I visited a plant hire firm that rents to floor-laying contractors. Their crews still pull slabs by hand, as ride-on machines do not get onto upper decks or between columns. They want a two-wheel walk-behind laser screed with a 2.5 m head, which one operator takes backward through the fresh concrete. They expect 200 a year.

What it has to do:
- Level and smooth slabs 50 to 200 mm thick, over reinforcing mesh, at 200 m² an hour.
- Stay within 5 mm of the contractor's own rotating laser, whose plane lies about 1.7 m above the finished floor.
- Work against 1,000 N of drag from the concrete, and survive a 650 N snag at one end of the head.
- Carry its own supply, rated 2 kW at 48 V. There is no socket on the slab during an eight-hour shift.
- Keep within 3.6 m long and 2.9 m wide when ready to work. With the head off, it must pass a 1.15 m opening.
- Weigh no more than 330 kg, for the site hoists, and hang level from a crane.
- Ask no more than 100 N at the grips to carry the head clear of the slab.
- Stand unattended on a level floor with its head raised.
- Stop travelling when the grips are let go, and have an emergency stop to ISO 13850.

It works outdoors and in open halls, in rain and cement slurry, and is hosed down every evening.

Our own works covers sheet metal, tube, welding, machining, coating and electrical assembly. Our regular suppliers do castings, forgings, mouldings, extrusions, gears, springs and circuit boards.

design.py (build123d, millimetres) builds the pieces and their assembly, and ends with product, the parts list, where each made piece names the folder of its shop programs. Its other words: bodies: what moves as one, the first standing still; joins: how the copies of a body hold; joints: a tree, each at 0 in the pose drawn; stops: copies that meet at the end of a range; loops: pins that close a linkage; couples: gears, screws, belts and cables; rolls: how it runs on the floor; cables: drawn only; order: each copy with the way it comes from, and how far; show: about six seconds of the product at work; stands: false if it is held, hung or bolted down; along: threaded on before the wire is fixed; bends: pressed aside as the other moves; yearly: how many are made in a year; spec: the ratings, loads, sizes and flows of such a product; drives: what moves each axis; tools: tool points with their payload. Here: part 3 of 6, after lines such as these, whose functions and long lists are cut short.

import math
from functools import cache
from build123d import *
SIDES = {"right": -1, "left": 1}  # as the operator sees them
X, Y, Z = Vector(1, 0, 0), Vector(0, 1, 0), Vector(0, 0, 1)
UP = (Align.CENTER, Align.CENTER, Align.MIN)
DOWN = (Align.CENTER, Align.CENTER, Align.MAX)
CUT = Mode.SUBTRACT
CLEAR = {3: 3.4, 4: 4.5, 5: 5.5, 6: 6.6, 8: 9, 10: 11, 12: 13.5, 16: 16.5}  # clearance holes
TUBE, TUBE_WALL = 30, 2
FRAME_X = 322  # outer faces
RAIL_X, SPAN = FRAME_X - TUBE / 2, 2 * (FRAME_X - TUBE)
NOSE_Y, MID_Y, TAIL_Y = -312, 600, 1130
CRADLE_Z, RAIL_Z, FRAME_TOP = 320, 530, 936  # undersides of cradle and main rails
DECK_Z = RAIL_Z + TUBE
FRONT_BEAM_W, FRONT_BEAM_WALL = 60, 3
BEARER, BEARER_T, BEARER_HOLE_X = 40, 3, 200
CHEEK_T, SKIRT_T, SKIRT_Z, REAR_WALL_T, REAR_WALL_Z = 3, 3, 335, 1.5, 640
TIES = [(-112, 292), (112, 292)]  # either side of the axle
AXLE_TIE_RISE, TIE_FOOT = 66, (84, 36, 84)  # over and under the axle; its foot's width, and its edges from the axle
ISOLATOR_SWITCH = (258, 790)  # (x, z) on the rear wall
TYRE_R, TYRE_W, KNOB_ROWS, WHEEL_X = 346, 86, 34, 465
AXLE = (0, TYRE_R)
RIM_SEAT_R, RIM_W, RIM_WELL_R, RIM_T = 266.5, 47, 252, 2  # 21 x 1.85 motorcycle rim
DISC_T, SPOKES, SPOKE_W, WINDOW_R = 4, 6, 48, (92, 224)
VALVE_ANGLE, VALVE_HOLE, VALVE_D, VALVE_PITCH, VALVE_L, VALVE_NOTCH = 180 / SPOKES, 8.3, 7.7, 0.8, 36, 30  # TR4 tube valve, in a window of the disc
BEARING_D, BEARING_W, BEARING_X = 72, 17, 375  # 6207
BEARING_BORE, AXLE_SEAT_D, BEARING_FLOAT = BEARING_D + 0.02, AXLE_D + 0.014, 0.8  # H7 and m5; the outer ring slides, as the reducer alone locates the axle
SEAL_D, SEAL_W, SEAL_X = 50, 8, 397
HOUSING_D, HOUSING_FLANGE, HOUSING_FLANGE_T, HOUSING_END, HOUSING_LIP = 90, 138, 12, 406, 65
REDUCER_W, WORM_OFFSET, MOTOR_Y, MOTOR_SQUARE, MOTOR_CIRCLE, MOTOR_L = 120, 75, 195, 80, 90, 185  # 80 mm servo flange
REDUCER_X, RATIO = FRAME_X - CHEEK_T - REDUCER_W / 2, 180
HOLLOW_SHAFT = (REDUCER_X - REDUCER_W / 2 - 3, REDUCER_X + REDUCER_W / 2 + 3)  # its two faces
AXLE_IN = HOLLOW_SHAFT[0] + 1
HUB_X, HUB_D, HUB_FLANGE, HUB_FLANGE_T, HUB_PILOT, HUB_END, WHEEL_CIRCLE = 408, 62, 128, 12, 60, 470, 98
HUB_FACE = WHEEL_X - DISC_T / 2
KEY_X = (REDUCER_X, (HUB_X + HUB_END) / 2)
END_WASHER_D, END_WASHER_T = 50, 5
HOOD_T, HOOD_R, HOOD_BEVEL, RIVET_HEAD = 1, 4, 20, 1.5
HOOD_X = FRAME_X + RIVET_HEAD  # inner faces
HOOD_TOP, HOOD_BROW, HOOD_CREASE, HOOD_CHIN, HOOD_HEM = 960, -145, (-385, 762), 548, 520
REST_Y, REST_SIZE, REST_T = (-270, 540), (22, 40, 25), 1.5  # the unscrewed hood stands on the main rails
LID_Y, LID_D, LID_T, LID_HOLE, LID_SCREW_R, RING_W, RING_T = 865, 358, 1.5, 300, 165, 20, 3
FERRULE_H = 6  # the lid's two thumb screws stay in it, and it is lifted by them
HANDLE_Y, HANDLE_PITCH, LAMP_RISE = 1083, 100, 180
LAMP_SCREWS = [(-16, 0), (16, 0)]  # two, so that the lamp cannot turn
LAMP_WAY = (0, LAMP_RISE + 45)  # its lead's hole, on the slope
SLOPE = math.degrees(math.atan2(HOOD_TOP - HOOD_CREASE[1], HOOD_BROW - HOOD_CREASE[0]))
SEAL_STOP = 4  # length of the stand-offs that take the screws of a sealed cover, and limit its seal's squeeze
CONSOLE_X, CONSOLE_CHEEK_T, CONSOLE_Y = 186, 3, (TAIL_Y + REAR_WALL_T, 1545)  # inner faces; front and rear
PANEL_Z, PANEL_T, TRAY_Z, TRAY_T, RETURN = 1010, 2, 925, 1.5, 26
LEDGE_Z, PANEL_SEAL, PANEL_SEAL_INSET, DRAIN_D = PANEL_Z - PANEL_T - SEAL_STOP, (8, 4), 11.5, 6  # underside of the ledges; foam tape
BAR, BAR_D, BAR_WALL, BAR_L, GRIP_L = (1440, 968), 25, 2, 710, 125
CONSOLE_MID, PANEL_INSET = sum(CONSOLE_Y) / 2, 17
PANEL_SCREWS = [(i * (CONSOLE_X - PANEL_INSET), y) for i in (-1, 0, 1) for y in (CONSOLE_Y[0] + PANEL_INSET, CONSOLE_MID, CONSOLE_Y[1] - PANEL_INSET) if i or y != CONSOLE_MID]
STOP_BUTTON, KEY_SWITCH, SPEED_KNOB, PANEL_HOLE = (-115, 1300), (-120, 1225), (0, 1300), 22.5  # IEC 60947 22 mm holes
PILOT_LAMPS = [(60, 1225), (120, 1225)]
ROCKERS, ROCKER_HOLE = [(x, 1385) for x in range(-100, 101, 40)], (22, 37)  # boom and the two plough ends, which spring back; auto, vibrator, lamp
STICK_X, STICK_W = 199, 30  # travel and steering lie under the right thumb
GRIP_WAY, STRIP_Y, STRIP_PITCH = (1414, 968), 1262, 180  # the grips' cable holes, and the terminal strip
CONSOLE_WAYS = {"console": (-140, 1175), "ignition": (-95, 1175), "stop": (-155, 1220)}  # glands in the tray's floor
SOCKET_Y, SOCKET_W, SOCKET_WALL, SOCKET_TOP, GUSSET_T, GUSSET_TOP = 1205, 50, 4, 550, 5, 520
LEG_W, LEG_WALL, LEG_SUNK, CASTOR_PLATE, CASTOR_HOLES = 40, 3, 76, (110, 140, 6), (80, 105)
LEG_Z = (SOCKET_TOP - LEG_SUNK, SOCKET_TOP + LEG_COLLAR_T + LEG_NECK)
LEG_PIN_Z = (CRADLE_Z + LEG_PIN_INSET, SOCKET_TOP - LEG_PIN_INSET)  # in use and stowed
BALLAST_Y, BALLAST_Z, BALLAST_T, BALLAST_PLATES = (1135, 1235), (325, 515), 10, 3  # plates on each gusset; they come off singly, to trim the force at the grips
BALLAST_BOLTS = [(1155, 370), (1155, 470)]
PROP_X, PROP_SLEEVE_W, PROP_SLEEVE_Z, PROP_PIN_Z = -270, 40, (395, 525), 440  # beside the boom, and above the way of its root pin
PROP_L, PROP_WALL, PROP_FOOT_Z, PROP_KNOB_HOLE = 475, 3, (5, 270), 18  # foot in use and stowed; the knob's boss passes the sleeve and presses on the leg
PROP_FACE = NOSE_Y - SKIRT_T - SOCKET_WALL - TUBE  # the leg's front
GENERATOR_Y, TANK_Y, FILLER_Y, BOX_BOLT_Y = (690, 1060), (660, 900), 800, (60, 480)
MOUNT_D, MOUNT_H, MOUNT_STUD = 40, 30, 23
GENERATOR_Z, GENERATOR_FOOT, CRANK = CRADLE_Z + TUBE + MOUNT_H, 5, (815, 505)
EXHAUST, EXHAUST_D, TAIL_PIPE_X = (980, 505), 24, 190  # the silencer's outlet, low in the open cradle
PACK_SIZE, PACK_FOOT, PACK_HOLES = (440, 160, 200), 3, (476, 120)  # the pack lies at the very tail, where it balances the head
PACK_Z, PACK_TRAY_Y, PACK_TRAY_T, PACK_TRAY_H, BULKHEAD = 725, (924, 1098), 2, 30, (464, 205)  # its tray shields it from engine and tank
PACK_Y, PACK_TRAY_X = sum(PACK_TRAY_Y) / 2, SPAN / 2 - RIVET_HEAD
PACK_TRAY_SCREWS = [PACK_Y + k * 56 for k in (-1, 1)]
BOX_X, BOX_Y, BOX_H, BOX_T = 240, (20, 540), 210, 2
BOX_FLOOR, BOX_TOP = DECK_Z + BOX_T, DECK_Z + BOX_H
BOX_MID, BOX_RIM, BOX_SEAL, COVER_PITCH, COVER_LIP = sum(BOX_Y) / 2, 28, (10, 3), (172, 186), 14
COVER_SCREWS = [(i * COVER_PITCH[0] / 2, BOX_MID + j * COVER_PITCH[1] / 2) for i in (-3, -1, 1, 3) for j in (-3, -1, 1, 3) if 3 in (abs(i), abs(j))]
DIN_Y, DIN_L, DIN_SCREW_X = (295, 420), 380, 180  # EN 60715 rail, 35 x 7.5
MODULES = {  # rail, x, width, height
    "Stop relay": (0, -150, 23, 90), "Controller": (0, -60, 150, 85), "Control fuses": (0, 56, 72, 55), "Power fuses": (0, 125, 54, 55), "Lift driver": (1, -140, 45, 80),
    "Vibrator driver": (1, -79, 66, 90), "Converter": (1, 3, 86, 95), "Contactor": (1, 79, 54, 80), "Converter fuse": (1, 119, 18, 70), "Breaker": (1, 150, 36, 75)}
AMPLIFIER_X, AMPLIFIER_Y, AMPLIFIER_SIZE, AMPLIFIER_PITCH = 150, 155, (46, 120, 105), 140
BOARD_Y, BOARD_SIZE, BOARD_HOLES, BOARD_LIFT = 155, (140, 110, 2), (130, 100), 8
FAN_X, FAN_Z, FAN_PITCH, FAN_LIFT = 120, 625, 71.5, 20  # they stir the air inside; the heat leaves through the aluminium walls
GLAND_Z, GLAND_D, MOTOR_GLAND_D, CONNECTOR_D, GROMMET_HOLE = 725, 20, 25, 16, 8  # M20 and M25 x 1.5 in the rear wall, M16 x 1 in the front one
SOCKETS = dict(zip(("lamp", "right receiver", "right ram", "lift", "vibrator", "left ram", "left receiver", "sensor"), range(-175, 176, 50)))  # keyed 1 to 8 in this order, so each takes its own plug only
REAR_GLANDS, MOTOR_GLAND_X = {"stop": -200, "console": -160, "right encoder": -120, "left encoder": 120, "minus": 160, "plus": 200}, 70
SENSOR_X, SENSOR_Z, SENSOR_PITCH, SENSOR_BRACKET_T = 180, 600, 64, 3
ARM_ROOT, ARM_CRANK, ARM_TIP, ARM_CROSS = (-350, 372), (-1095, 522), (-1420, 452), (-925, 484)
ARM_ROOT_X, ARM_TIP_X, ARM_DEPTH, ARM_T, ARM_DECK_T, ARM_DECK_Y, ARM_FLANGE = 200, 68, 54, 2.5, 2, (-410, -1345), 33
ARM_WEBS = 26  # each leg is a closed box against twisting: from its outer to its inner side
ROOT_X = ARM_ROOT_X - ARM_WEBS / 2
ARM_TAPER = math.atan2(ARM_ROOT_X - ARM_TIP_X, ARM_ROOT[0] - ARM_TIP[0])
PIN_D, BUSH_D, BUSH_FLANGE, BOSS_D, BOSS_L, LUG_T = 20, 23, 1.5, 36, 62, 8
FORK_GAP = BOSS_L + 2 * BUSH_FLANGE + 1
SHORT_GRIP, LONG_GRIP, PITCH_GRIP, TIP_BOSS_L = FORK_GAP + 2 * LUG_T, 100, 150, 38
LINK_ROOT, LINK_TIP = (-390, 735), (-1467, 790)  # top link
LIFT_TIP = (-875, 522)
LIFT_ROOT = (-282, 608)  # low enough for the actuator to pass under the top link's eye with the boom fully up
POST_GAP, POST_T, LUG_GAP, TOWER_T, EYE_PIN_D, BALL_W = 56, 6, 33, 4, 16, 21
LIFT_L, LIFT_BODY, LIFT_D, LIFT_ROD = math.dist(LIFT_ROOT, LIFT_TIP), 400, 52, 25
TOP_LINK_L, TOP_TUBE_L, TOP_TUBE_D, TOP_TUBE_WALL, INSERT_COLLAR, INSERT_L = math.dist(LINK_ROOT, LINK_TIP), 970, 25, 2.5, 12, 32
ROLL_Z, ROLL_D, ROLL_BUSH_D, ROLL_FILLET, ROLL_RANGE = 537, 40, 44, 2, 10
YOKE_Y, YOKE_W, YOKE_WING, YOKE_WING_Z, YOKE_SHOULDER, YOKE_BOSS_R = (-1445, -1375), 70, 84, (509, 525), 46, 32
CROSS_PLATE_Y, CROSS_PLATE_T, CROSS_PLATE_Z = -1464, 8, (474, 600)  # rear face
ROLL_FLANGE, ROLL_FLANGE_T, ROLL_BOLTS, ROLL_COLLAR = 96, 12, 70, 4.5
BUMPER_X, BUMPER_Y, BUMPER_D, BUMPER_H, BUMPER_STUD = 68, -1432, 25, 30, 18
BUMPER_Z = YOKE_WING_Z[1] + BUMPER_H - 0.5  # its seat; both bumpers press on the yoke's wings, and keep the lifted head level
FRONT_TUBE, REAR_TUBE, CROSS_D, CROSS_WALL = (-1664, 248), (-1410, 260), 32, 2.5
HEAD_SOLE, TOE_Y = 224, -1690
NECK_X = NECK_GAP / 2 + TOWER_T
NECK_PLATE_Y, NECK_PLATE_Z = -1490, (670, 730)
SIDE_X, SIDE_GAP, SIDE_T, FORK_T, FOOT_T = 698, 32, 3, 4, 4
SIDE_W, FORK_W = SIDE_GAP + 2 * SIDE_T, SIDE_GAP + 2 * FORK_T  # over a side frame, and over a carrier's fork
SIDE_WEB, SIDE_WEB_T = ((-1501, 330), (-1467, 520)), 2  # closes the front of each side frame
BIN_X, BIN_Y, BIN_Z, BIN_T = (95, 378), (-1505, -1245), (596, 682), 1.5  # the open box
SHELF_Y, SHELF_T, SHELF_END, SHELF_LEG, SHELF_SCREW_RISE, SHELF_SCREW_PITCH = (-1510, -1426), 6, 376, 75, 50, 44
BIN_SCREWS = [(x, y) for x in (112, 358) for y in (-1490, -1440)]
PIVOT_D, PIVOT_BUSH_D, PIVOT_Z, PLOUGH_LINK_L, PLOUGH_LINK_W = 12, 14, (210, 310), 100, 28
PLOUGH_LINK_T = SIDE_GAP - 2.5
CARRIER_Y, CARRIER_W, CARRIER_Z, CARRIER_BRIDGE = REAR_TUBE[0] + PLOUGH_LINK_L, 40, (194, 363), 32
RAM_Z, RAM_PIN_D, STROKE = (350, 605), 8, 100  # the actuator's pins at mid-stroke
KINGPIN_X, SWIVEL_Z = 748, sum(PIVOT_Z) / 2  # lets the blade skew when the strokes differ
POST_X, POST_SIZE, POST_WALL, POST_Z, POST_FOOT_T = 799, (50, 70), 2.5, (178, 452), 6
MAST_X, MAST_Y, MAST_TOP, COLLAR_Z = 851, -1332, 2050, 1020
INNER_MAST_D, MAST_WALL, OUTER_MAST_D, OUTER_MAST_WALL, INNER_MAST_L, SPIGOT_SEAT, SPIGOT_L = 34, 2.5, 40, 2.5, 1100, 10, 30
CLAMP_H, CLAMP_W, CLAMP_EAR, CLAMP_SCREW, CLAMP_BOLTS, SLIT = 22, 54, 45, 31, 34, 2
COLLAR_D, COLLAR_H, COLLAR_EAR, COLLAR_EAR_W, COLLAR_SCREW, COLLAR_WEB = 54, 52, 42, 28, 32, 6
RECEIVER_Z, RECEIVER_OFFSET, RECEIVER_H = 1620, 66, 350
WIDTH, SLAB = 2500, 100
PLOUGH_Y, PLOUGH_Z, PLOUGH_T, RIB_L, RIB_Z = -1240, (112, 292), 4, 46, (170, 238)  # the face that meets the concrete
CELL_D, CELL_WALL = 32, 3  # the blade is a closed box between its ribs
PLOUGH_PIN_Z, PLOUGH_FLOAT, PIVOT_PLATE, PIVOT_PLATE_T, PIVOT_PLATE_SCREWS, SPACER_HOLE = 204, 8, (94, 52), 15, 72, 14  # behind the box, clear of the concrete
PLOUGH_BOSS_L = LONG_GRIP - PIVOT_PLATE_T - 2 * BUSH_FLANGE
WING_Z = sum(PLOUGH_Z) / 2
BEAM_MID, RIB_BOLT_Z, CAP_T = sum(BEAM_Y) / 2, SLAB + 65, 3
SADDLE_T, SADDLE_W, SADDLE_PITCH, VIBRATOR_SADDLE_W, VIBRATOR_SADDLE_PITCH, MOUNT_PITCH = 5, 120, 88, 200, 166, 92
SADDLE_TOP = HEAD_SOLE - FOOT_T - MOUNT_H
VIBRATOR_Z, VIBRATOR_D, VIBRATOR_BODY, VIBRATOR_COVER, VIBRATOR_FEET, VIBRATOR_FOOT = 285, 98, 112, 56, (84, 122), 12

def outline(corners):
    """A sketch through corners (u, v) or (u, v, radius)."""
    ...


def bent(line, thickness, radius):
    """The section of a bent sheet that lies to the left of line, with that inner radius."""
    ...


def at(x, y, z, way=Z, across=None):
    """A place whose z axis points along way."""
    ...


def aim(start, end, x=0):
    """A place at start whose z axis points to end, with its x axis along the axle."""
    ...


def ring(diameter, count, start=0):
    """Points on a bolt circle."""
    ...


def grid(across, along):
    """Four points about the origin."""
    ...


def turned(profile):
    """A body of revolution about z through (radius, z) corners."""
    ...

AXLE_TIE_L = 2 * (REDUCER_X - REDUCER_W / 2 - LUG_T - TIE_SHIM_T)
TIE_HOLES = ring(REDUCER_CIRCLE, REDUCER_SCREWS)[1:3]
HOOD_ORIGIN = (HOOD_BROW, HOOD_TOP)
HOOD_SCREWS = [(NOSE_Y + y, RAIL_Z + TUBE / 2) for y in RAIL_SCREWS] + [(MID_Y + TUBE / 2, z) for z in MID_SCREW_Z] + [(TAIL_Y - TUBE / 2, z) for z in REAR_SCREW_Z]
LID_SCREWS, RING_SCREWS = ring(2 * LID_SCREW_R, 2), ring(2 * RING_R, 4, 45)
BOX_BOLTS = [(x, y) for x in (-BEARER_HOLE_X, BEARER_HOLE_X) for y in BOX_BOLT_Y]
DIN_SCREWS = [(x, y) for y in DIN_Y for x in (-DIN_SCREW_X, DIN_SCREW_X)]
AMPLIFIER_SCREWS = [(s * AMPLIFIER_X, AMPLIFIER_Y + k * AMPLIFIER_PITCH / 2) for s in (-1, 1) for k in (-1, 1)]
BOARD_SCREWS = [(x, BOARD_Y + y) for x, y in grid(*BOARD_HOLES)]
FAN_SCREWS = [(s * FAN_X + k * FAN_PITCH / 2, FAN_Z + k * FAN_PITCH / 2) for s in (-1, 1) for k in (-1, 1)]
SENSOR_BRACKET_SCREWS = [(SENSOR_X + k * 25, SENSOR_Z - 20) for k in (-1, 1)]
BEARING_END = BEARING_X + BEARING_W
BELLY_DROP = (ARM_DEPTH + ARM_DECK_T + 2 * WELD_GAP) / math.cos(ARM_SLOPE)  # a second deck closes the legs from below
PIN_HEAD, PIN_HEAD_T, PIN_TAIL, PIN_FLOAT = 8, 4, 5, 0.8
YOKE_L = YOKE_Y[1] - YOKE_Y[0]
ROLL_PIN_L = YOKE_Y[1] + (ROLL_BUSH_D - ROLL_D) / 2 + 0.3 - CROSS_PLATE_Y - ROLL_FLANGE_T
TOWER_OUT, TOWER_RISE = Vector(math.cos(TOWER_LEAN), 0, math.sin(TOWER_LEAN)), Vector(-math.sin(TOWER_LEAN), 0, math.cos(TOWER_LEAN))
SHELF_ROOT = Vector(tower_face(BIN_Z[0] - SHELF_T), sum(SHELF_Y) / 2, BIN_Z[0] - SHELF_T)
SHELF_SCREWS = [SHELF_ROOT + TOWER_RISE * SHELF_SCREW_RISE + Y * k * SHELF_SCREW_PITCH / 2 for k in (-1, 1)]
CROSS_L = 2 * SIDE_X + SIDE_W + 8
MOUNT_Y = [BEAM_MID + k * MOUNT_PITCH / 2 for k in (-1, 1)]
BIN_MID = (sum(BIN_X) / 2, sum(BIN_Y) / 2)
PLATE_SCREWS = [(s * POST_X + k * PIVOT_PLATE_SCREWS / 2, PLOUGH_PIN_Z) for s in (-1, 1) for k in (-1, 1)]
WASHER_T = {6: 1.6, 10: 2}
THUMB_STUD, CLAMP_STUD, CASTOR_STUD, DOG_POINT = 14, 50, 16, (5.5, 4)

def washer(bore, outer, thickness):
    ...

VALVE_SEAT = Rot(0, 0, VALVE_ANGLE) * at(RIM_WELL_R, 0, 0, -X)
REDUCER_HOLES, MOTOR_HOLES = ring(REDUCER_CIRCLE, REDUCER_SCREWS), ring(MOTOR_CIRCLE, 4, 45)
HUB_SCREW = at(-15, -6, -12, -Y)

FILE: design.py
def vibrator_case():
    r, half, drop = VIBRATOR_D / 2, VIBRATOR_BODY / 2, VIBRATOR_Z - SADDLE_TOP
    with BuildPart() as case:
        with Locations(at(0, 0, 0, X)):
            Cylinder(r - 3, VIBRATOR_BODY)
        with Locations(*[at(x, 0, 0, X) for x in (5 - half, 0, half - 5)]):
            Cylinder(r, 10)
        with Locations((0, 0, -drop)):
            Box(VIBRATOR_BODY - 20, 62, drop - 20, align=UP)
            with BuildSketch(Plane.XY.offset(-drop)):
                with GridLocations(VIBRATOR_FEET[0], 0, 2, 1):
                    RectangleRounded(28, VIBRATOR_FEET[1] + 22, 8)
                with Locations(*grid(*VIBRATOR_FEET)):
                    Circle(CLEAR[8] / 2, mode=CUT)
            extrude(amount=VIBRATOR_FOOT)
        with Locations((0, 12, r - 10)):
            Box(44, 40, 20, align=UP)  # terminal box
        with Locations(at(0, 0, 0, X)):
            Cylinder(7.55, VIBRATOR_BODY, mode=CUT)
            Cylinder(22.5, 72, mode=CUT)
    return case.part


def vibrator_cover():
    r = VIBRATOR_D / 2 - 5
    return turned([(r - 1, 0), (r + 1, 0), (r + 1, 6), (r, 6), (r, VIBRATOR_COVER, 10), (0, VIBRATOR_COVER), (0, VIBRATOR_COVER - 1), (r - 1, VIBRATOR_COVER - 1, 9)])


def vibrator_rotor():
    """Twelve eccentric plates at each end give 10 kg mm in all."""
    reach = VIBRATOR_BODY / 2 + 8
    with BuildPart() as rotor:
        Cylinder(7.5, 2 * reach + 70)
        Cylinder(22, 70)
        for way in (-1, 1):
            with BuildSketch(Plane.XY.offset(way * (reach + 12))):
                Circle(36)
                Rectangle(80, 80, align=(Align.CENTER, Align.MAX), mode=Mode.INTERSECT)
                Circle(14)
            extrude(amount=12, both=True)
    return rotor.part


CRANK_RISE, GENERATOR_MID = CRANK[1] - GENERATOR_Z, sum(GENERATOR_Y) / 2 - CRANK[0]
TANK_Z, SILENCER = 385, (0, EXHAUST[0] - CRANK[0], EXHAUST[1] - GENERATOR_Z)


def generator_engine():
    """About the crankshaft's foot: base, engine, silencer and alternator."""
    bore = Plane((-115, 0, CRANK_RISE), X, Y.rotate(Axis.X, 25))
    with BuildPart() as engine:
        with BuildSketch():
            with Locations(*[(0, y - CRANK[0]) for y in GENERATOR_Y]):
                RectangleRounded(2 * BEARER_HOLE_X + 50, 46, 6)
            with Locations((-115, GENERATOR_MID), (115, GENERATOR_MID)):
                Rectangle(90, GENERATOR_Y[1] - GENERATOR_Y[0])
            with Locations(*[(x, y - CRANK[0]) for x in (-BEARER_HOLE_X, BEARER_HOLE_X) for y in GENERATOR_Y]):
                Circle(CLEAR[8] / 2, mode=CUT)
        extrude(amount=GENERATOR_FOOT)
        with BuildSketch(Plane.YZ.offset(-175)):
            RectangleRounded(150, 200, 18, align=(Align.CENTER, Align.MIN))
        extrude(amount=120)  # crankcase
        with Locations(bore):
            Cylinder(42, 150, align=UP)
            with Locations(*[(0, 0, 90 + 10 * k) for k in range(6)]):
                Box(106, 104, 3)
            with Locations((0, 0, 175)):
                Box(96, 84, 56)  # head and valve cover
        with Locations(at(-70, 158, 185, X)):
            Cylinder(14, 50, align=UP)
        with Locations(Vector(SILENCER) + Vector(70, 0, 25)):
            Box(200, 100, 120)  # silencer
        with Locations(at(*SILENCER, X)):
            Cylinder(EXHAUST_D / 2, TAIL_PIPE_X + 25, align=UP)
            Cylinder(EXHAUST_D / 2 - 1.5, TAIL_PIPE_X + 25, align=UP, mode=CUT)
        with Locations(at(-55, 0, CRANK_RISE, X)):
            add(turned([(0, 0), (70, 0), (86, 30), (86, 250), (80, 250), (80, 300, 12), (0, 300)]))  # alternator and rectifier
        with Locations(at(245, 0, CRANK_RISE, X)):
            with GridLocations(14, 0, 7, 1):
                Box(6, 90, 12, mode=CUT)
        with Locations((115, 0, 0)):
            Box(60, 70, 50, align=UP)
        with Locations((150, 0, CRANK_RISE + 80)):
            Box(70, 60, 36, align=UP)  # terminal box
        with Locations(*[(x, y - CRANK[0], 0) for x in (-150, 150) for y in (TANK_Y[0] + 30, TANK_Y[1] - 30)]):
            Box(16, 16, TANK_Z, align=UP)
    return engine.part


def generator_shroud():
    with BuildPart() as shroud:
        with BuildSketch(Plane.YZ.offset(-175)):
            with Locations((0, CRANK_RISE)):
                RectangleRounded(190, 200, 30)
                Rectangle(165, 120, rotation=25, align=(Align.MIN, Align.CENTER))
        extrude(amount=-80)
        with Locations(at(-255, 0, CRANK_RISE, -X)):
            add(turned([(0, 0), (86, 0), (80, 45, 10), (0, 45)]))  # recoil starter
            with PolarLocations(52, 14):
                with Locations((0, 0, 45)):
                    Box(32, 8, 12, mode=CUT)
        with Locations((-285, 62, CRANK_RISE + 62)):
            Box(18, 60, 18, rotation=(-45, 0, 0))  # its handle
        with Locations((-215, 140, 260)):
            Box(80, 130, 96)  # air cleaner
    return shroud.part


def generator_tank():
    with BuildPart() as tank:
        with Locations((0, TANK_Y[0] - CRANK[0], TANK_Z)):
            Box(340, TANK_Y[1] - TANK_Y[0], 110, align=(Align.CENTER, Align.MIN, Align.MIN))
        fillet(tank.edges().filter_by(Axis.Z) + tank.edges().group_by(Axis.Z)[-1], 22)
        with Locations((0, FILLER_Y - CRANK[0], TANK_Z + 110)):
            Cylinder(36, 34, align=UP)  # filler cap
    return tank.part


def tail_pipe():
    """Leads the exhaust out at the left side, 45 degrees down and away from the operator."""
    with BuildPart() as pipe:
        with BuildLine(Plane.XZ):
            FilletPolyline((0, 0), (100, 0), (128, -28), radius=40)
        with BuildSketch(Plane.YZ):
            Circle(EXHAUST_D / 2 + 1.5)
            Circle(EXHAUST_D / 2, mode=CUT)
        sweep()
        with Locations(at(4, 0, 0, X)):
            add(washer(EXHAUST_D + 2, EXHAUST_D + 7, 14))  # its clamp
        with Locations((11, 0, EXHAUST_D / 2 + 2)):
            Box(14, 20, 10, align=UP)
    return pipe.part


def footed_case(size, foot, holes, hole, margin):
    """A closed case on a mounting plate."""
    with BuildPart() as case:
        with BuildSketch():
            RectangleRounded(max(size[0], 2 * holes[-1][0] + margin), max(size[1], 2 * holes[-1][1] + margin), 3)
            with Locations(*holes):
                Circle(hole / 2, mode=CUT)
        extrude(amount=foot)
        with BuildSketch():
            RectangleRounded(size[0], size[1], 3)
        extrude(amount=size[2])
    return case.part


DIN_H = 7.5


def din_rail():
    with BuildPart() as rail:
        with BuildSketch(Plane.YZ):
            add(bent([(-17.5, DIN_H - 1), (-13.5, DIN_H - 1), (-13.5, 0), (13.5, 0), (13.5, DIN_H - 1), (17.5, DIN_H - 1)], 1, 0.5))
        extrude(amount=DIN_L / 2, both=True)
        with GridLocations(2 * DIN_SCREW_X, 0, 2, 1):
            Hole(CLEAR[5] / 2)
    return rail.part


def din_module(name):
    width, height = MODULES[name][2:]
    half = [(17.5, DIN_H), (17.5, DIN_H - 1), (15.5, DIN_H - 1), (15.5, 3), (42, 3), (42, height - 20), (23, height - 20), (23, height, 2)]
    with BuildPart() as module:
        with BuildSketch(Plane.YZ):
            add(outline(half + [(-u, v, *r) for u, v, *r in half[::-1]]))
        extrude(amount=width / 2, both=True)
        with Locations((0, 0, height - 20)):
            with GridLocations(9, 66, int(width // 9), 2):
                Cylinder(2.5, 6, mode=CUT)  # terminal screws
    return module.part


def fan():
    with BuildPart() as frame:
        with BuildSketch():
            RectangleRounded(80, 80, 4)
            Circle(38, mode=CUT)
            Circle(17)
            with PolarLocations(27, 7):
                Rectangle(24, 9)
            with Locations(*grid(FAN_PITCH, FAN_PITCH)):
                Circle(CLEAR[4] / 2, mode=CUT)
        extrude(amount=25)
    return frame.part


SWITCH_DEPTH, ROCKER_DEPTH = 42, 30


def panel_device(head):
    """A head, given as (radius, z) corners, on a threaded barrel for a 22 mm hole."""
    return turned([(0, -SWITCH_DEPTH), (10, -SWITCH_DEPTH), (10, -16), (11, -16), (11, 0), (14.5, 0), *head])


def key_switch():
    with BuildPart() as switch:
        add(panel_device([(14.5, 12, 2), (0, 12)]))
        Box(20, 3, 36, align=UP)
    return switch.part


def rocker_switch():
    a, b = ROCKER_HOLE
    with BuildPart() as switch:
        Box(a - 0.4, b - 0.4, ROCKER_DEPTH, align=DOWN)
        Box(a + 3, b + 7, 3, align=UP)
        with BuildSketch(Plane.YZ):
            add(outline([(-17, 2), (17, 2), (17, 13, 2), (0, 8, 20), (-17, 7, 2)]))
        extrude(amount=9.5, both=True)
        with BuildSketch(Plane.YZ):
            add(outline([(-b / 2 - 0.5, -PANEL_T), (-b / 2 + 0.3, -12), (b / 2 - 0.3, -12), (b / 2 + 0.5, -PANEL_T)]))  # spring catches
        extrude(amount=5, both=True)
    return switch.part


def isolator_switch():
    with BuildPart() as switch:
        with BuildSketch():
            RectangleRounded(62, 100, 6)
            with GridLocations(0, 80, 1, 2):
                Circle(CLEAR[5] / 2, mode=CUT)
        extrude(amount=6)
        Cylinder(23, 44, align=DOWN)
        Cylinder(26, 14, align=UP)
        Box(12, 50, 32, align=UP)
    return switch.part


def grip(lever=False):
    r = BAR_D / 2 - 0.4  # stretched onto the bar
    with BuildPart() as rubber:
        add(turned([(r, 0), (21, 0), (21, 5), (16, 7), (17, GRIP_L / 2, 200), (16, GRIP_L, 5), (0, GRIP_L), (0, GRIP_L - 4), (r, GRIP_L - 4)]))
        if lever:
            with Locations((0, -24, 0)):
                Box(22, 18, 26, align=UP)
            with Locations((0, -30, 0)):
                Box(14, 5, GRIP_L - 15, align=UP)
    return rubber.part


def thumb_stick():
    """A pod clamped on the bar, about z; its stick points to +y, and its lead leaves on the other side."""
    with BuildPart() as pod:
        with BuildSketch():
            add(outline([(-19, -34, 10), (19, -34, 10), (19, 36, 6), (-19, 36, 6)]))
            Circle(BAR_D / 2, mode=CUT)
        extrude(amount=STICK_W)
        with Locations(at(0, 36, STICK_W / 2, Y)):
            add(turned([(0, 0), (12, 0), (4, 9), (4, 14), (9, 14), (9, 19, 3), (0, 19)]))
    return pod.part


CASTOR_AXLE = (55, 135)  # behind the swivel and under the plate


def castor_fork():
    with BuildPart() as fork:
        with BuildSketch():
            RectangleRounded(*CASTOR_PLATE[:2], 10)
            with Locations(*grid(*CASTOR_HOLES)):
                Circle(CLEAR[10] / 2, mode=CUT)
        extrude(amount=4)
        Cylinder(43, 22, align=UP)
        for x in (-26, 26):
            with BuildSketch(Plane.YZ.offset(x)):
                add(outline([(-32, 20), (32, 20), (CASTOR_AXLE[0] + 22, CASTOR_AXLE[1] + 16, 12), (CASTOR_AXLE[0] - 10, CASTOR_AXLE[1] + 16, 12)]))
            extrude(amount=2, both=True)
        with Locations(at(0, *CASTOR_AXLE, X)):
            Cylinder(6, 58)
    return fork.part


def castor_wheel():
    return turned([(6.05, -23.5), (20, -23.5), (20, -8), (70, -8), (76, -22), (100, -22, 8), (100, 22, 8), (76, 22), (70, 8), (20, 8), (20, 23.5), (6.05, 23.5)])


def hood_handle():
    half = HANDLE_PITCH / 2
    with BuildPart() as handle:
        with BuildSketch(Plane.XZ):
            add(bent([(half + 8, 0), (half + 8, 38), (-half - 8, 38), (-half - 8, 0)], 16, 2))
        extrude(amount=9, both=True)
        with GridLocations(HANDLE_PITCH, 0, 2, 1):
            Cylinder(3, 14, align=UP, mode=CUT)
    return handle.part


LAMP_MID, LAMP_SIZE, LAMP_BEZEL = (0, -24, 42), (108, 40, 62), 1.5
LAMP_PLANE = Plane(Rot(-SLOPE, 0, 0) * at(*LAMP_MID, -Y))  # the head stands upright on its slanted foot


def lamp_housing():
    with BuildPart() as housing:
        with BuildSketch(LAMP_PLANE):
            RectangleRounded(LAMP_SIZE[0], LAMP_SIZE[2], 6)
        extrude(amount=LAMP_SIZE[1] / 2, both=True)
        add(lamp_lens(), mode=CUT)
        with BuildSketch(LAMP_PLANE.offset(LAMP_SIZE[1] / 2)):
            RectangleRounded(LAMP_SIZE[0] - 14, LAMP_SIZE[2] - 14, 4)
        extrude(amount=-LAMP_BEZEL, mode=CUT)
        with BuildSketch():
            SlotOverall(48, 22)
        extrude(amount=13)
        Cylinder(9, 30, align=UP)
        with Locations(*LAMP_SCREWS):
            Cylinder(3, 11, align=UP, mode=CUT)  # M6
    return housing.part


def lamp_lens():
    with BuildPart() as lens:
        with BuildSketch(LAMP_PLANE.offset(LAMP_SIZE[1] / 2 - LAMP_BEZEL)):
            RectangleRounded(LAMP_SIZE[0] - 8, LAMP_SIZE[2] - 8, 4)
        extrude(amount=-4)
    return lens.part


WINDOW_H = 250


def receiver_window():
    with BuildPart() as window:
        with BuildSketch(Plane.XY.offset((RECEIVER_H - WINDOW_H) / 2 + 15)):
            with Locations((0, RECEIVER_OFFSET)):
                RectangleRounded(96, 68, 20)
        extrude(amount=WINDOW_H)
    return window.part


def receiver_case():
    low = (RECEIVER_H - WINDOW_H) / 2 + 15
    with BuildPart() as case:
        with BuildSketch():
            with Locations((0, RECEIVER_OFFSET)):
                RectangleRounded(106, 78, 22)
        extrude(amount=RECEIVER_H)
        fillet(case.edges().group_by(Axis.Z)[0] + case.edges().group_by(Axis.Z)[-1], 5)
        with Locations(*[(x, RECEIVER_OFFSET + y, low) for x, y in grid(96, 68)]):
            Box(40, 40, WINDOW_H, align=UP, mode=CUT)
        add(receiver_window(), mode=CUT)
        with Locations((0, RECEIVER_OFFSET, 0)):
            Cylinder(10, 36, align=DOWN)  # socket and plug
    return case.part


def receiver_clamp():
    with BuildPart() as clamp:
        with BuildSketch():
            Circle(27)
            Rectangle(40, RECEIVER_OFFSET - 39, align=(Align.CENTER, Align.MIN))
            Rectangle(44, 20, align=(Align.MIN, Align.CENTER))
            Circle(OUTER_MAST_D / 2, mode=CUT)
            Rectangle(44, SLIT, align=(Align.MIN, Align.CENTER), mode=CUT)
        extrude(amount=22)
        with Locations(at(35, -10, 11, -Y)):
            add(turned([(0, 0), (7, 0), (7, 10), (17, 12), (17, 24, 3), (0, 24)]))
    return clamp.part


# Where each copy lies. Pairs are listed right, then left.


def pair(place):
    """The places that a function of the side gives, for both sides."""
    found = [place(s) for s in SIDES.values()]
    return [p for side in found for p in (side if isinstance(side, list) else [side])]


def along(places, distance, flip=False):
    """The places moved along their own z; flipped, they face the other way, as a nut on its bolt."""
    return [p * Pos(0, 0, distance) * Rot(180 * flip, 0, 0) for p in places]


def ends(places, length, start=0):
    """Both mouths of a bore that runs along z from start."""
    return [p * end for p in places for end in (Pos(0, 0, start) * Rot(180, 0, 0), Pos(0, 0, start + length))]


def on_axle(x, across=Z):
    return pair(lambda s: at(s * x, *AXLE, s * X, across))


def round_about(places, points, z=0):
    return [p * Pos(u, v, z) for p in places for u, v in points]


def crosswise(y, z, length=SPAN):
    return at(-length / 2, y, z, X)


def outward(s):
    """Turns a piece's x to that side."""
    return Rot(0, 0, 90 - 90 * s)


ON_SLOPE = Pos(0, *HOOD_CREASE) * Rot(SLOPE, 0, 0)
LAMP_FOOT = ON_SLOPE * Pos(0, LAMP_RISE, 0)
LINK_END = (TOP_LINK_L - TOP_TUBE_L) / 2
HANDS = ("Right hand", "Left hand")
LINK_EYES = [aim(LINK_ROOT, LINK_TIP), aim(LINK_TIP, LINK_ROOT)]
MOUNTS = [Pos(x, y, GENERATOR_Z - MOUNT_H) for x in (-BEARER_HOLE_X, BEARER_HOLE_X) for y in GENERATOR_Y], pair(lambda s: [Pos(s * SIDE_X, y, SADDLE_TOP) for y in MOUNT_Y])
MOTOR_FACES = pair(lambda s: at(s * REDUCER_X, MOTOR_Y, TYRE_R + WORM_OFFSET, Y))
GLANDS = [at(x, BOX_Y[1], GLAND_Z, Y) for x in REAR_GLANDS.values()], [at(x, y, TRAY_Z, -Z) for x, y in CONSOLE_WAYS.values()]
DEVICES = [Pos(*p, PANEL_Z) for p in (STOP_BUTTON, KEY_SWITCH, SPEED_KNOB, *PILOT_LAMPS)]
LEG_Y = SOCKET_Y - SOCKET_W / 2 + SOCKET_WALL + LEG_W / 2  # the knob presses the leg against the socket's front wall
CASTOR = Pos(0, LEG_Y, LEG_Z[1] + CASTOR_PLATE[2])
CLAMPS = pair(lambda s: Pos(s * MAST_X, MAST_Y, POST_Z[1] + LUG_T + CLAMP_H / 2) * Rot(0, 90 - 90 * s, 0))
COLLARS = pair(lambda s: Pos(s * MAST_X, MAST_Y, COLLAR_Z) * Rot(0, 0, 90))

PLOUGH_BACK = PLOUGH_Y - CELL_D - PIVOT_PLATE_T
ROLL_FACE = CROSS_PLATE_Y + ROLL_FLANGE_T

P = {}
P["Rear post"] = pair(lambda s: Pos(s * RAIL_X, TAIL_Y - TUBE / 2, CRADLE_Z) * outward(s))
P["Mid post"] = pair(lambda s: Pos(s * RAIL_X, MID_Y + TUBE / 2, CRADLE_Z) * outward(s))
P["Cradle rail"] = pair(lambda s: [at(s * RAIL_X, MID_Y + TUBE, z, Y) for z in (CRADLE_Z + TUBE / 2, FRAME_TOP - TUBE / 2)])
P["Pack rail"] = pair(lambda s: at(s * RAIL_X, MID_Y + TUBE, PACK_Z + TUBE / 2, Y, -s * X))
P["Main rail"] = pair(lambda s: at(s * RAIL_X, NOSE_Y, RAIL_Z + TUBE / 2, Y, s * X))
P["Cross member"] = [crosswise(y + TUBE / 2, z - TUBE / 2) for y, tops in ((TAIL_Y - TUBE, (CRADLE_Z + TUBE, GUSSET_TOP, REAR_WALL_Z + TUBE, FRAME_TOP)), (MID_Y, (CRADLE_Z + TUBE, FRAME_TOP))) for z in tops]
P["Cheek tie"] = [crosswise(y, z, 2 * (FRAME_X - CHEEK_T)) for y, z in TIES]
P["Root beam"] = [crosswise(NOSE_Y + FRONT_BEAM_W / 2, ARM_ROOT[1], 2 * (FRAME_X - CHEEK_T))]
P["Front beam"] = [crosswise(NOSE_Y + FRONT_BEAM_W / 2, RAIL_Z + TUBE / 2)]
P["Bearer"] = [Pos(0, y - BEARER / 2 - 2, z) * Rot(0, 180, 0) for ys, z in ((GENERATOR_Y, CRADLE_Z + TUBE), (BOX_BOLT_Y, DECK_Z)) for y in ys]
P["Drive cheek"] = pair(lambda s: Pos(s * (FRAME_X - CHEEK_T / 2), *AXLE))
P["Skirt"] = [at(0, NOSE_Y, SKIRT_Z, -Y)]
P["Rear wall"] = [at(0, CONSOLE_Y[0], REAR_WALL_Z, -Y)]
P["Post plate"] = pair(lambda s: Pos(s * (POST_GAP + POST_T) / 2, *LIFT_ROOT))
P["Root lug"] = pair(lambda s: [Pos(s * ROOT_X + k * (FORK_GAP + LUG_T) / 2, *ARM_ROOT) for k in (-1, 1)])
P["Console cheek"] = pair(lambda s: Pos(s * (CONSOLE_X + CONSOLE_CHEEK_T / 2), *BAR))
P["Console grommet"] = pair(lambda s: at(s * (CONSOLE_X + CONSOLE_CHEEK_T), *GRIP_WAY, s * X))
P["Console tray"] = [Pos(0, CONSOLE_Y[0], TRAY_Z)]
P["Console ledge"] = pair(lambda s: Pos(s * CONSOLE_X, CONSOLE_MID, LEDGE_Z) * outward(s))
P["Handlebar"] = [at(0, *BAR, X)]
P["Castor gusset"] = pair(lambda s: Pos(s * (SOCKET_W + GUSSET_T) / 2, TAIL_Y, CRADLE_Z))
P["Castor socket"] = [Pos(0, SOCKET_Y, CRADLE_Z)]
P["Socket nut"] = [at(0, SOCKET_Y + SOCKET_W / 2, z, Y) for z in LEG_PIN_Z]
P["Castor leg"] = [Pos(0, LEG_Y, LEG_Z[0])]
P["Castor collar"] = [Pos(0, LEG_Y, SOCKET_TOP)]
P["Castor plate"] = [Pos(0, LEG_Y, LEG_Z[1])]
P["Castor fork"] = [CASTOR]
P["Castor wheel"] = [CASTOR * at(0, *CASTOR_AXLE, X)]
P["Castor bolt"] = along(round_about([CASTOR], grid(*CASTOR_HOLES)), -CASTOR_PLATE[2], True)
P["Castor nut"] = round_about([CASTOR], grid(*CASTOR_HOLES), 4)
P["Castor knob"] = [at(0, LEG_Y + LEG_W / 2 + CASTOR_STUD, LEG_PIN_Z[1], Y)]
P["Ballast plate"] = pair(lambda s: [Pos(s * (SOCKET_W / 2 + GUSSET_T + (k + 0.5) * BALLAST_T), TAIL_Y, CRADLE_Z) for k in range(BALLAST_PLATES)])
P["Ballast bolt"] = pair(lambda s: [at(s * (SOCKET_W / 2 + GUSSET_T + BALLAST_PLATES * BALLAST_T), *place, s * X) for place in BALLAST_BOLTS])
P["Prop sleeve"] = [Pos(PROP_X, NOSE_Y - SKIRT_T - PROP_SLEEVE_W / 2, PROP_SLEEVE_Z[0])]
P["Prop leg"] = [Pos(PROP_X, PROP_FACE + TUBE / 2, PROP_FOOT_Z[1])]
P["Prop knob"] = [at(PROP_X, PROP_FACE, PROP_PIN_Z, -Y)]
P["Frame nut"] = pair(lambda s: [at(s * SOCKET_W / 2, *place, -s * X) for place in BALLAST_BOLTS]) + [at(PROP_X, NOSE_Y, PROP_PIN_Z, Y)]
P["Grip"], P["Safety grip"] = ([at(s * (BAR_L / 2 + 4 - GRIP_L), *BAR, s * X, -s * Z)] for s in SIDES.values())
P["Thumb stick"] = [at(-STICK_X, *BAR, -X, Z)]

P["Console panel"] = [Pos(0, CONSOLE_Y[0], PANEL_Z - PANEL_T)]
P["Panel screw"] = [Pos(x, y, PANEL_Z) for x, y in PANEL_SCREWS]
P["Panel seal"], P["Panel stand-off"] = [Pos(0, CONSOLE_MID, PANEL_Z - PANEL_T)], [Pos(x, y, LEDGE_Z) for x, y in PANEL_SCREWS]
P["Stop button"], P["Key switch"], P["Speed knob"], P["Pilot lamp"] = DEVICES[:1], DEVICES[1:2], DEVICES[2:3], DEVICES[3:]
P["Device nut"] = along(DEVICES, -PANEL_T, True)
P["Jog rocker"], P["Rocker switch"] = ([Pos(x, y, PANEL_Z) for x, y in run] for run in (ROCKERS[:3], ROCKERS[3:]))
P["Console strip"] = [Pos(0, STRIP_Y, TRAY_Z + TRAY_T)]
P["Strip screw"] = [Pos(k * STRIP_PITCH / 2, STRIP_Y, TRAY_Z + TRAY_T + 3) for k in (-1, 1)]
P["Console clinch nut"] = along(P["Strip screw"], -3 - TRAY_T, True)
P["Isolator switch"] = [at(ISOLATOR_SWITCH[0], CONSOLE_Y[0], ISOLATOR_SWITCH[1], Y)]
P["Isolator screw"] = round_about(P["Isolator switch"], [(0, -40), (0, 40)], 6)
P["Isolator nut"] = along(P["Isolator screw"], -6 - REAR_WALL_T, True)

P["Hood top"] = [Pos(0, *HOOD_ORIGIN)]
P["Hood side"] = pair(lambda s: Pos(s * (HOOD_X + HOOD_T / 2), *HOOD_ORIGIN))
P["Hood rest"] = pair(lambda s: [Pos(s * HOOD_X, y, DECK_Z) * outward(s) for y in REST_Y])
P["Rivet nut"] = pair(lambda s: [at(s * FRAME_X, y, z, s * X) for y, z in HOOD_SCREWS])
P["Hood screw"] = along(P["Rivet nut"], RIVET_HEAD + HOOD_T)
P["Lid ring"] = P["Lid"] = [Pos(0, LID_Y, HOOD_TOP)]
P["Ring screw"], P["Lid ferrule"] = round_about(P["Lid"], RING_SCREWS, RING_T), round_about(P["Lid"], LID_SCREWS, LID_T)
P["Lid screw"] = along(P["Lid ferrule"], FERRULE_H)
P["Hood clinch nut"] = along(round_about(P["Lid"], RING_SCREWS + LID_SCREWS), -HOOD_T, True)
P["Hood handle"] = [Pos(0, HANDLE_Y, HOOD_TOP)]
P["Handle screw"] = [at(k * HANDLE_PITCH / 2, HANDLE_Y, HOOD_TOP - HOOD_T, -Z) for k in (-1, 1)]
P["Lamp housing"] = P["Lamp lens"] = [LAMP_FOOT]
P["Hood grommet"] = [ON_SLOPE * Pos(*LAMP_WAY)]
P["Lamp screw"] = along(round_about([LAMP_FOOT], LAMP_SCREWS), -HOOD_T, True)

P["Generator engine"] = P["Generator shroud"] = P["Generator tank"] = [Pos(0, CRANK[0], GENERATOR_Z)]
P["Tail pipe"] = [Pos(TAIL_PIPE_X, *EXHAUST)]
P["Mount lower plate"] = MOUNTS[0] + MOUNTS[1]
P["Mount rubber"] = along(P["Mount lower plate"], 2)
P["Mount upper plate"] = along(P["Mount lower plate"], MOUNT_H, True)
P["Mount lower nut"] = along(MOUNTS[0], -BEARER_T, True) + along(MOUNTS[1], -SADDLE_T, True)
P["Mount upper nut"] = along(MOUNTS[0], MOUNT_H + GENERATOR_FOOT) + along(MOUNTS[1], MOUNT_H + FOOT_T)
P["Pack tray"], P["Buffer pack"] = [Pos(0, PACK_Y, PACK_Z)], [Pos(0, PACK_Y, PACK_Z + PACK_TRAY_T)]
P["Tray rivet nut"] = pair(lambda s: [at(s * SPAN / 2, y, PACK_Z + TUBE / 2, -s * X) for y in PACK_TRAY_SCREWS])
P["Tray screw"] = along(P["Tray rivet nut"], RIVET_HEAD + PACK_TRAY_T)
P["Pack screw"] = round_about(P["Buffer pack"], grid(*PACK_HOLES), PACK_FOOT)
P["Tray clinch nut"] = along(P["Pack screw"], -PACK_FOOT - PACK_TRAY_T, True)
P["Deck bolt"] = [Pos(x, y, BOX_FLOOR) for x, y in BOX_BOLTS]
P["Deck nut"] = along(P["Deck bolt"], -BOX_T - BEARER_T, True)
P["Box base"], P["Box rim"] = [Pos(0, 0, DECK_Z)], [Pos(0, BOX_MID, BOX_TOP)]
P["Box side"] = pair(lambda s: Pos(s * (BOX_X - BOX_T / 2), BOX_MID, DECK_Z))
P["Box cover"] = P["Box seal"] = along(P["Box rim"], SEAL_STOP)
P["Rim stand-off"] = [Pos(x, y, BOX_TOP) for x, y in COVER_SCREWS]
P["Cover screw"] = along(P["Rim stand-off"], SEAL_STOP + BOX_T)
P["Rail"] = [Pos(0, y, BOX_FLOOR) for y in DIN_Y]
P["Rail screw"] = [Pos(x, y, BOX_FLOOR + 1) for x, y in DIN_SCREWS]
P.update({name: [Pos(x, DIN_Y[rail], BOX_FLOOR)] for name, (rail, x, *size) in MODULES.items()})
P["Servo amplifier"] = pair(lambda s: Pos(s * AMPLIFIER_X, AMPLIFIER_Y, BOX_FLOOR))
P["Amplifier screw"] = [Pos(x, y, BOX_FLOOR + 3) for x, y in AMPLIFIER_SCREWS]
P["Stand-off"] = [Pos(x, y, DECK_Z) for x, y in BOARD_SCREWS]
P["Laser board"] = [Pos(0, BOARD_Y, DECK_Z + BOARD_LIFT)]
P["Board screw"] = along(P["Stand-off"], BOARD_LIFT + BOARD_SIZE[2])
P["Fan"] = pair(lambda s: at(s * FAN_X, BOX_Y[1] - FAN_LIFT, FAN_Z, -Y))
P["Fan stand-off"] = [at(x, BOX_Y[1], z, -Y) for x, z in FAN_SCREWS]
P["Fan screw"] = along(P["Fan stand-off"], FAN_LIFT + 25)
P["Gland"], P["Motor gland"] = GLANDS[0] + GLANDS[1], pair(lambda s: at(s * MOTOR_GLAND_X, BOX_Y[1], GLAND_Z, Y))
P["Gland nut"], P["Motor gland nut"] = along(GLANDS[0], -BOX_T, True) + along(GLANDS[1], -TRAY_T, True), along(P["Motor gland"], -BOX_T, True)
P["Panel socket"] = P["Lead plug"] = [at(x, BOX_Y[0], GLAND_Z, -Y) for x in SOCKETS.values()]
P["Panel socket nut"] = along(P["Panel socket"], -BOX_T, True)
P["Sensor bracket"] = [Pos(SENSOR_X, BOX_Y[0], SENSOR_Z)]
P["Bracket screw"] = [at(x, BOX_Y[0] - SENSOR_BRACKET_T, z, -Y) for x, z in SENSOR_BRACKET_SCREWS]
P["Tilt sensor"] = [Pos(SENSOR_X, BOX_Y[0] - 30, SENSOR_Z)]
P["Sensor screw"] = round_about(P["Tilt sensor"], [(k * SENSOR_PITCH / 2, 0) for k in (-1, 1)], 3)
P["Sensor nut"] = along(P["Sensor screw"], -3 - SENSOR_BRACKET_T, True)
P["Box clinch nut"] = [at(x, y, DECK_Z, -Z) for x, y in DIN_SCREWS + AMPLIFIER_SCREWS] + along(P["Bracket screw"], -SENSOR_BRACKET_T - BOX_T, True)

P["Axle"], P["Axle housing"], P["Hub"] = on_axle(AXLE_IN), on_axle(FRAME_X, Y), on_axle(HUB_X)
P["Bearing inner ring"] = P["Bearing outer ring"] = on_axle(BEARING_X)
P["Shaft spacer"], P["Bore circlip"], P["Axle seal"] = on_axle(HOLLOW_SHAFT[1]), on_axle(BEARING_END + BEARING_FLOAT), on_axle(SEAL_X)
P["Drive key"], P["Hub key"] = (on_axle(x) for x in KEY_X)
P["Housing screw"] = round_about(P["Axle housing"], REDUCER_HOLES, HOUSING_FLANGE_T)
P["Reducer case"], P["Reducer output"] = pair(lambda s: Pos(s * REDUCER_X, *AXLE)), on_axle(REDUCER_X)
P["Reducer input"] = P["Wheel rotor"] = MOTOR_FACES
P["Wheel motor"] = pair(lambda s: at(s * REDUCER_X, MOTOR_Y, TYRE_R + WORM_OFFSET, Y, s * Z))
P["Hub screw"] = [p * HUB_SCREW for p in MOTOR_FACES]
P["Motor screw"] = round_about(MOTOR_FACES, MOTOR_HOLES, 10)
P["Axle tie"] = [crosswise(AXLE[0], AXLE[1] + k * AXLE_TIE_RISE, AXLE_TIE_L) for k in (-1, 1)]
P["Tie foot"] = [at(s * AXLE_TIE_L / 2, *AXLE, s * X, k * s * Y) for k in (-1, 1) for s in SIDES.values()]
P["Tie shim"] = along(P["Tie foot"], LUG_T)
P["Tie screw"] = along(round_about(P["Tie foot"], TIE_HOLES), 0, True)
P["Wheel disc"] = on_axle(HUB_FACE)
P["Rim"] = P["Tyre"] = on_axle(WHEEL_X)
P["Tyre valve"] = [p * VALVE_SEAT for p in P["Rim"]]
P["Valve nut"], P["Valve cap"] = along(P["Tyre valve"], RIM_T + 0.04), along(P["Tyre valve"], VALVE_L)
P["Wheel bolt"] = round_about(P["Wheel disc"], ring(WHEEL_CIRCLE, SPOKES), DISC_T)
P["End washer"] = on_axle(HUB_END) + [at(0, ROLL_FACE + ROLL_PIN_L, ROLL_Z, Y)] + along(on_axle(HOLLOW_SHAFT[0]), 0, True)
P["End bolt"] = along(P["End washer"], END_WASHER_T)

P["Arm side"] = pair(lambda s: [Pos(s * x, *ARM_ROOT) * Rot(0, 0, -s * math.degrees(ARM_TAPER)) for x in (ARM_ROOT_X - ARM_WEBS, ARM_ROOT_X)])
P["Arm deck"], P["Arm cross tube"] = [Pos(0, ARM_CRANK[0], ARM_CRANK[1] - drop) for drop in (0, BELLY_DROP)], [at(0, *ARM_CROSS, X)]
P["Root boss"] = pair(lambda s: at(s * ROOT_X - BOSS_L / 2, *ARM_ROOT, X))
P["Tip boss"] = pair(lambda s: at(s * (PITCH_GRIP / 2 - TIP_BOSS_L), *ARM_TIP, s * X))
P["Lift lug"] = pair(lambda s: Pos(s * (LUG_GAP + POST_T) / 2, *ARM_CROSS))
P["Lift case"], P["Lift rod"] = [aim(LIFT_ROOT, LIFT_TIP)], along([aim(LIFT_ROOT, LIFT_TIP)], LIFT_L)
P["Post pin"], P["Lug pin"] = [at(-POST_GAP / 2 - POST_T, *LIFT_ROOT, -X)], [at(-LUG_GAP / 2 - POST_T, *LIFT_TIP, -X)]
P["Small ring"] = along(P["Post pin"], -POST_GAP - 2 * POST_T - PIN_FLOAT, True) + along(P["Lug pin"], -LUG_GAP - 2 * POST_T - PIN_FLOAT, True)
P["Post spacer"] = [at(s * BALL_W / 2, *place, s * X) for place in (LIFT_ROOT, LINK_ROOT) for s in (-1, 1)]
P["Neck spacer"] = pair(lambda s: at(s * BALL_W / 2, *LINK_TIP, s * X))
P["Top link tube"] = along(LINK_EYES[:1], TOP_LINK_L / 2)
for hand, eye in zip(HANDS, LINK_EYES):
    P[f"{hand} insert"], P[f"{hand} jam nut"] = (along([eye], LINK_END - INSERT_COLLAR, flip) for flip in (False, True))
    P[f"{hand} rod end"] = P[f"{hand} ball"] = [eye * Rot(180, 0, 0) * Rot(0, 0, 90)]
P["Post bolt"], P["Neck bolt"] = [at(-POST_GAP / 2 - POST_T, *LINK_ROOT, -X)], [at(-NECK_X, *LINK_TIP, -X)]
P["Link nut"] = [at(POST_GAP / 2 + POST_T, *LINK_ROOT, X), at(NECK_X, *LINK_TIP, X)]
P["Yoke"] = [at(0, YOKE_Y[1], ROLL_Z, -Y)]
P["Roll bush"] = ends(P["Yoke"], YOKE_L)
P["Roll pin"], P["Roll flange"] = [at(0, ROLL_FACE, ROLL_Z, Y)], [at(0, CROSS_PLATE_Y, ROLL_Z, Y)]
P["Cross plate"], P["Neck plate"] = ([at(0, y, ROLL_Z, -Y)] for y in (CROSS_PLATE_Y, NECK_PLATE_Y))
P["Roll bolt"] = round_about(P["Cross plate"], grid(ROLL_BOLTS, ROLL_BOLTS), CROSS_PLATE_T)
P["Stop plate"] = pair(lambda s: Pos(s * BUMPER_X, BUMPER_Y, BUMPER_Z + LUG_T / 2) * Rot(0, 90 - 90 * s, 0))
P["Bumper"] = P["Bumper plate"] = pair(lambda s: at(s * BUMPER_X, BUMPER_Y, BUMPER_Z, -Z))
P["Bumper nut"] = along(P["Bumper"], -LUG_T, True)

P["Right tower cheek"] = P["Left tower cheek"] = [Pos(0, *REAR_TUBE)]
P["Cross tube"] = [at(0, *place, X) for place in (FRONT_TUBE, REAR_TUBE)]
P["Tube plug"] = ends(P["Cross tube"], CROSS_L, -CROSS_L / 2)
P["Side plate"] = pair(lambda s: [Pos(s * (SIDE_X + k * (SIDE_GAP + SIDE_T) / 2), *REAR_TUBE) for k in (-1, 1)])
P["Side web"] = pair(lambda s: aim(*SIDE_WEB, s * SIDE_X))
P["Frame foot"] = pair(lambda s: Pos(s * SIDE_X, BEAM_MID, HEAD_SOLE - FOOT_T))
P["Bin shelf"], P["Bin"] = [Pos(SHELF_ROOT)], [Pos(*BIN_MID, BIN_Z[0])]
P["Shelf screw"] = [at(*(p + TOWER_OUT * SHELF_T), TOWER_OUT) for p in SHELF_SCREWS]
P["Shelf nut"] = along(P["Shelf screw"], -SHELF_T - TOWER_T, True)
P["Bin screw"] = [Pos(x, y, BIN_Z[0] + BIN_T) for x, y in BIN_SCREWS]
P["Bin nut"] = along(P["Bin screw"], -BIN_T - SHELF_T, True)

P["Plough link"] = pair(lambda s: [at(s * SIDE_X - PLOUGH_LINK_T / 2, CARRIER_Y - PLOUGH_LINK_L / 2, z, X) for z in PIVOT_Z])
P["Link bush"] = ends(round_about(P["Plough link"], [(-PLOUGH_LINK_L / 2, 0), (PLOUGH_LINK_L / 2, 0)]), PLOUGH_LINK_T)
P["Frame pivot"], P["Carrier pivot"] = (pair(lambda s: [at(s * (SIDE_X - width / 2), y, z, s * X) for z in PIVOT_Z]) for y, width in ((REAR_TUBE[0], SIDE_W), (CARRIER_Y, FORK_W)))
P["Rod pivot"], P["Ram pivot"] = (pair(lambda s: at(s * (SIDE_X - width / 2), CARRIER_Y, z, s * X)) for z, width in zip(RAM_Z, (FORK_W, SIDE_W)))
P["Frame pivot ring"], P["Ram pivot ring"] = along(P["Frame pivot"], SIDE_W), along(P["Ram pivot"], SIDE_W)
for pivot, thickness in (("Frame pivot", WASHER_T[10]), ("Carrier pivot", WASHER_T[10]), ("Rod pivot", WASHER_T[6]), ("Ram pivot", WASHER_T[6])):
    P[f"{pivot} washer"], P[f"{pivot} nut"] = along(P[pivot], 0, True), along(P[pivot], -thickness, True)
P["Ram rod"], P["Ram case"] = (pair(lambda s: at(s * SIDE_X, CARRIER_Y, z, -Z)) for z in RAM_Z)
P["Carrier"] = pair(lambda s: at(s * SIDE_X, CARRIER_Y, SWIVEL_Z, -s * Y, s * X))
P["Mast post"] = pair(lambda s: Pos(s * POST_X, MAST_Y, POST_Z[0]))
P["Swivel lug"] = pair(lambda s: [Pos(s * KINGPIN_X, CARRIER_Y, SWIVEL_Z + k * (FORK_GAP + LUG_T) / 2) * Rot(0, 90 - 90 * s, 0) for k in (-1, 1)])
P["Post cap"] = pair(lambda s: Pos(s * POST_X, MAST_Y, POST_Z[1]))
P["Post foot"] = pair(lambda s: Pos(s * POST_X, MAST_Y, POST_Z[0] - POST_FOOT_T) * outward(s))
P["Plough boss"] = P["Pivot seal"] = pair(lambda s: at(s * POST_X, PLOUGH_BACK - BUSH_FLANGE - 0.25, PLOUGH_PIN_Z, -Y))
P["Short pin"] = pair(lambda s: at(s * (ROOT_X + SHORT_GRIP / 2), *ARM_ROOT, s * X)) + pair(lambda s: Pos(s * KINGPIN_X, CARRIER_Y, SWIVEL_Z + SHORT_GRIP / 2))
P["Pitch pin"], P["Long pin"] = [at(-PITCH_GRIP / 2, *ARM_TIP, -X)], pair(lambda s: at(s * POST_X, PLOUGH_Y - CELL_D + PIN_FLOAT / 2, PLOUGH_PIN_Z, Y))
P["Pin ring"] = [p for pin, grip in (("Short pin", SHORT_GRIP), ("Pitch pin", PITCH_GRIP), ("Long pin", LONG_GRIP)) for p in along(P[pin], -grip - PIN_FLOAT, True)]
P["Pivot bush"] = ends(P["Root boss"], BOSS_L) + ends([at(-YOKE_W / 2, *ARM_TIP, X)], YOKE_W) + ends(pair(lambda s: Pos(s * KINGPIN_X, CARRIER_Y, SWIVEL_Z - BOSS_L / 2)), BOSS_L) + ends(P["Plough boss"], PLOUGH_BOSS_L)
P["Mast spigot"] = pair(lambda s: Pos(s * MAST_X, MAST_Y, POST_Z[0]))
P["Spigot screw"] = along(P["Mast spigot"], -POST_FOOT_T, True)
P["Mast clamp"] = CLAMPS
P["Clamp screw"] = pair(lambda s: [Pos(s * POST_X, MAST_Y + k * CLAMP_BOLTS / 2, POST_Z[1] + LUG_T + CLAMP_H) for k in (-1, 1)])
P["Clamp knob"] = [p * at(CLAMP_SCREW, CLAMP_W / 2, 0, Y) for p in CLAMPS]
P["Inner mast"] = along(P["Mast spigot"], SPIGOT_SEAT + INNER_MAST_L / 2)
P["Outer mast"] = along(COLLARS, (MAST_TOP - COLLAR_Z) / 2)
P["Mast collar"] = COLLARS
P["Collar screw"], P["Collar lever"] = ([p * at(COLLAR_SCREW, COLLAR_EAR_W / 2, k * COLLAR_H / 4, Y, -Z) for p in COLLARS] for k in (1, -1))
P["Mast plug"] = pair(lambda s: Pos(s * MAST_X, MAST_Y, MAST_TOP))
P["Receiver case"] = P["Receiver window"] = pair(lambda s: Pos(s * MAST_X, MAST_Y, RECEIVER_Z))
P["Receiver clamp"] = [p * Pos(0, 0, z) for p in P["Receiver case"] for z in (20, RECEIVER_H - 30)]

P["Plough"] = [Pos(0, PLOUGH_Y, PLOUGH_Z[0])]
P["Plough cap"] = pair(lambda s: Pos(s * (WIDTH + CAP_T) / 2, PLOUGH_Y, PLOUGH_Z[0]))
P["Pivot plate"], P["Slotted plate"] = ([at(s * POST_X, PLOUGH_Y - CELL_D, PLOUGH_PIN_Z, -Y)] for s in SIDES.values())
P["Plate screw"] = [at(x, PLOUGH_Y, z, Y) for x, z in PLATE_SCREWS]
P["Plate spacer"] = along(P["Plate screw"], -CELL_WALL, True)
P["Plough wing"] = pair(lambda s: Pos(s * WIDTH / 2, PLOUGH_Y, WING_Z) * Rot(0, 90 - 90 * s, 0))
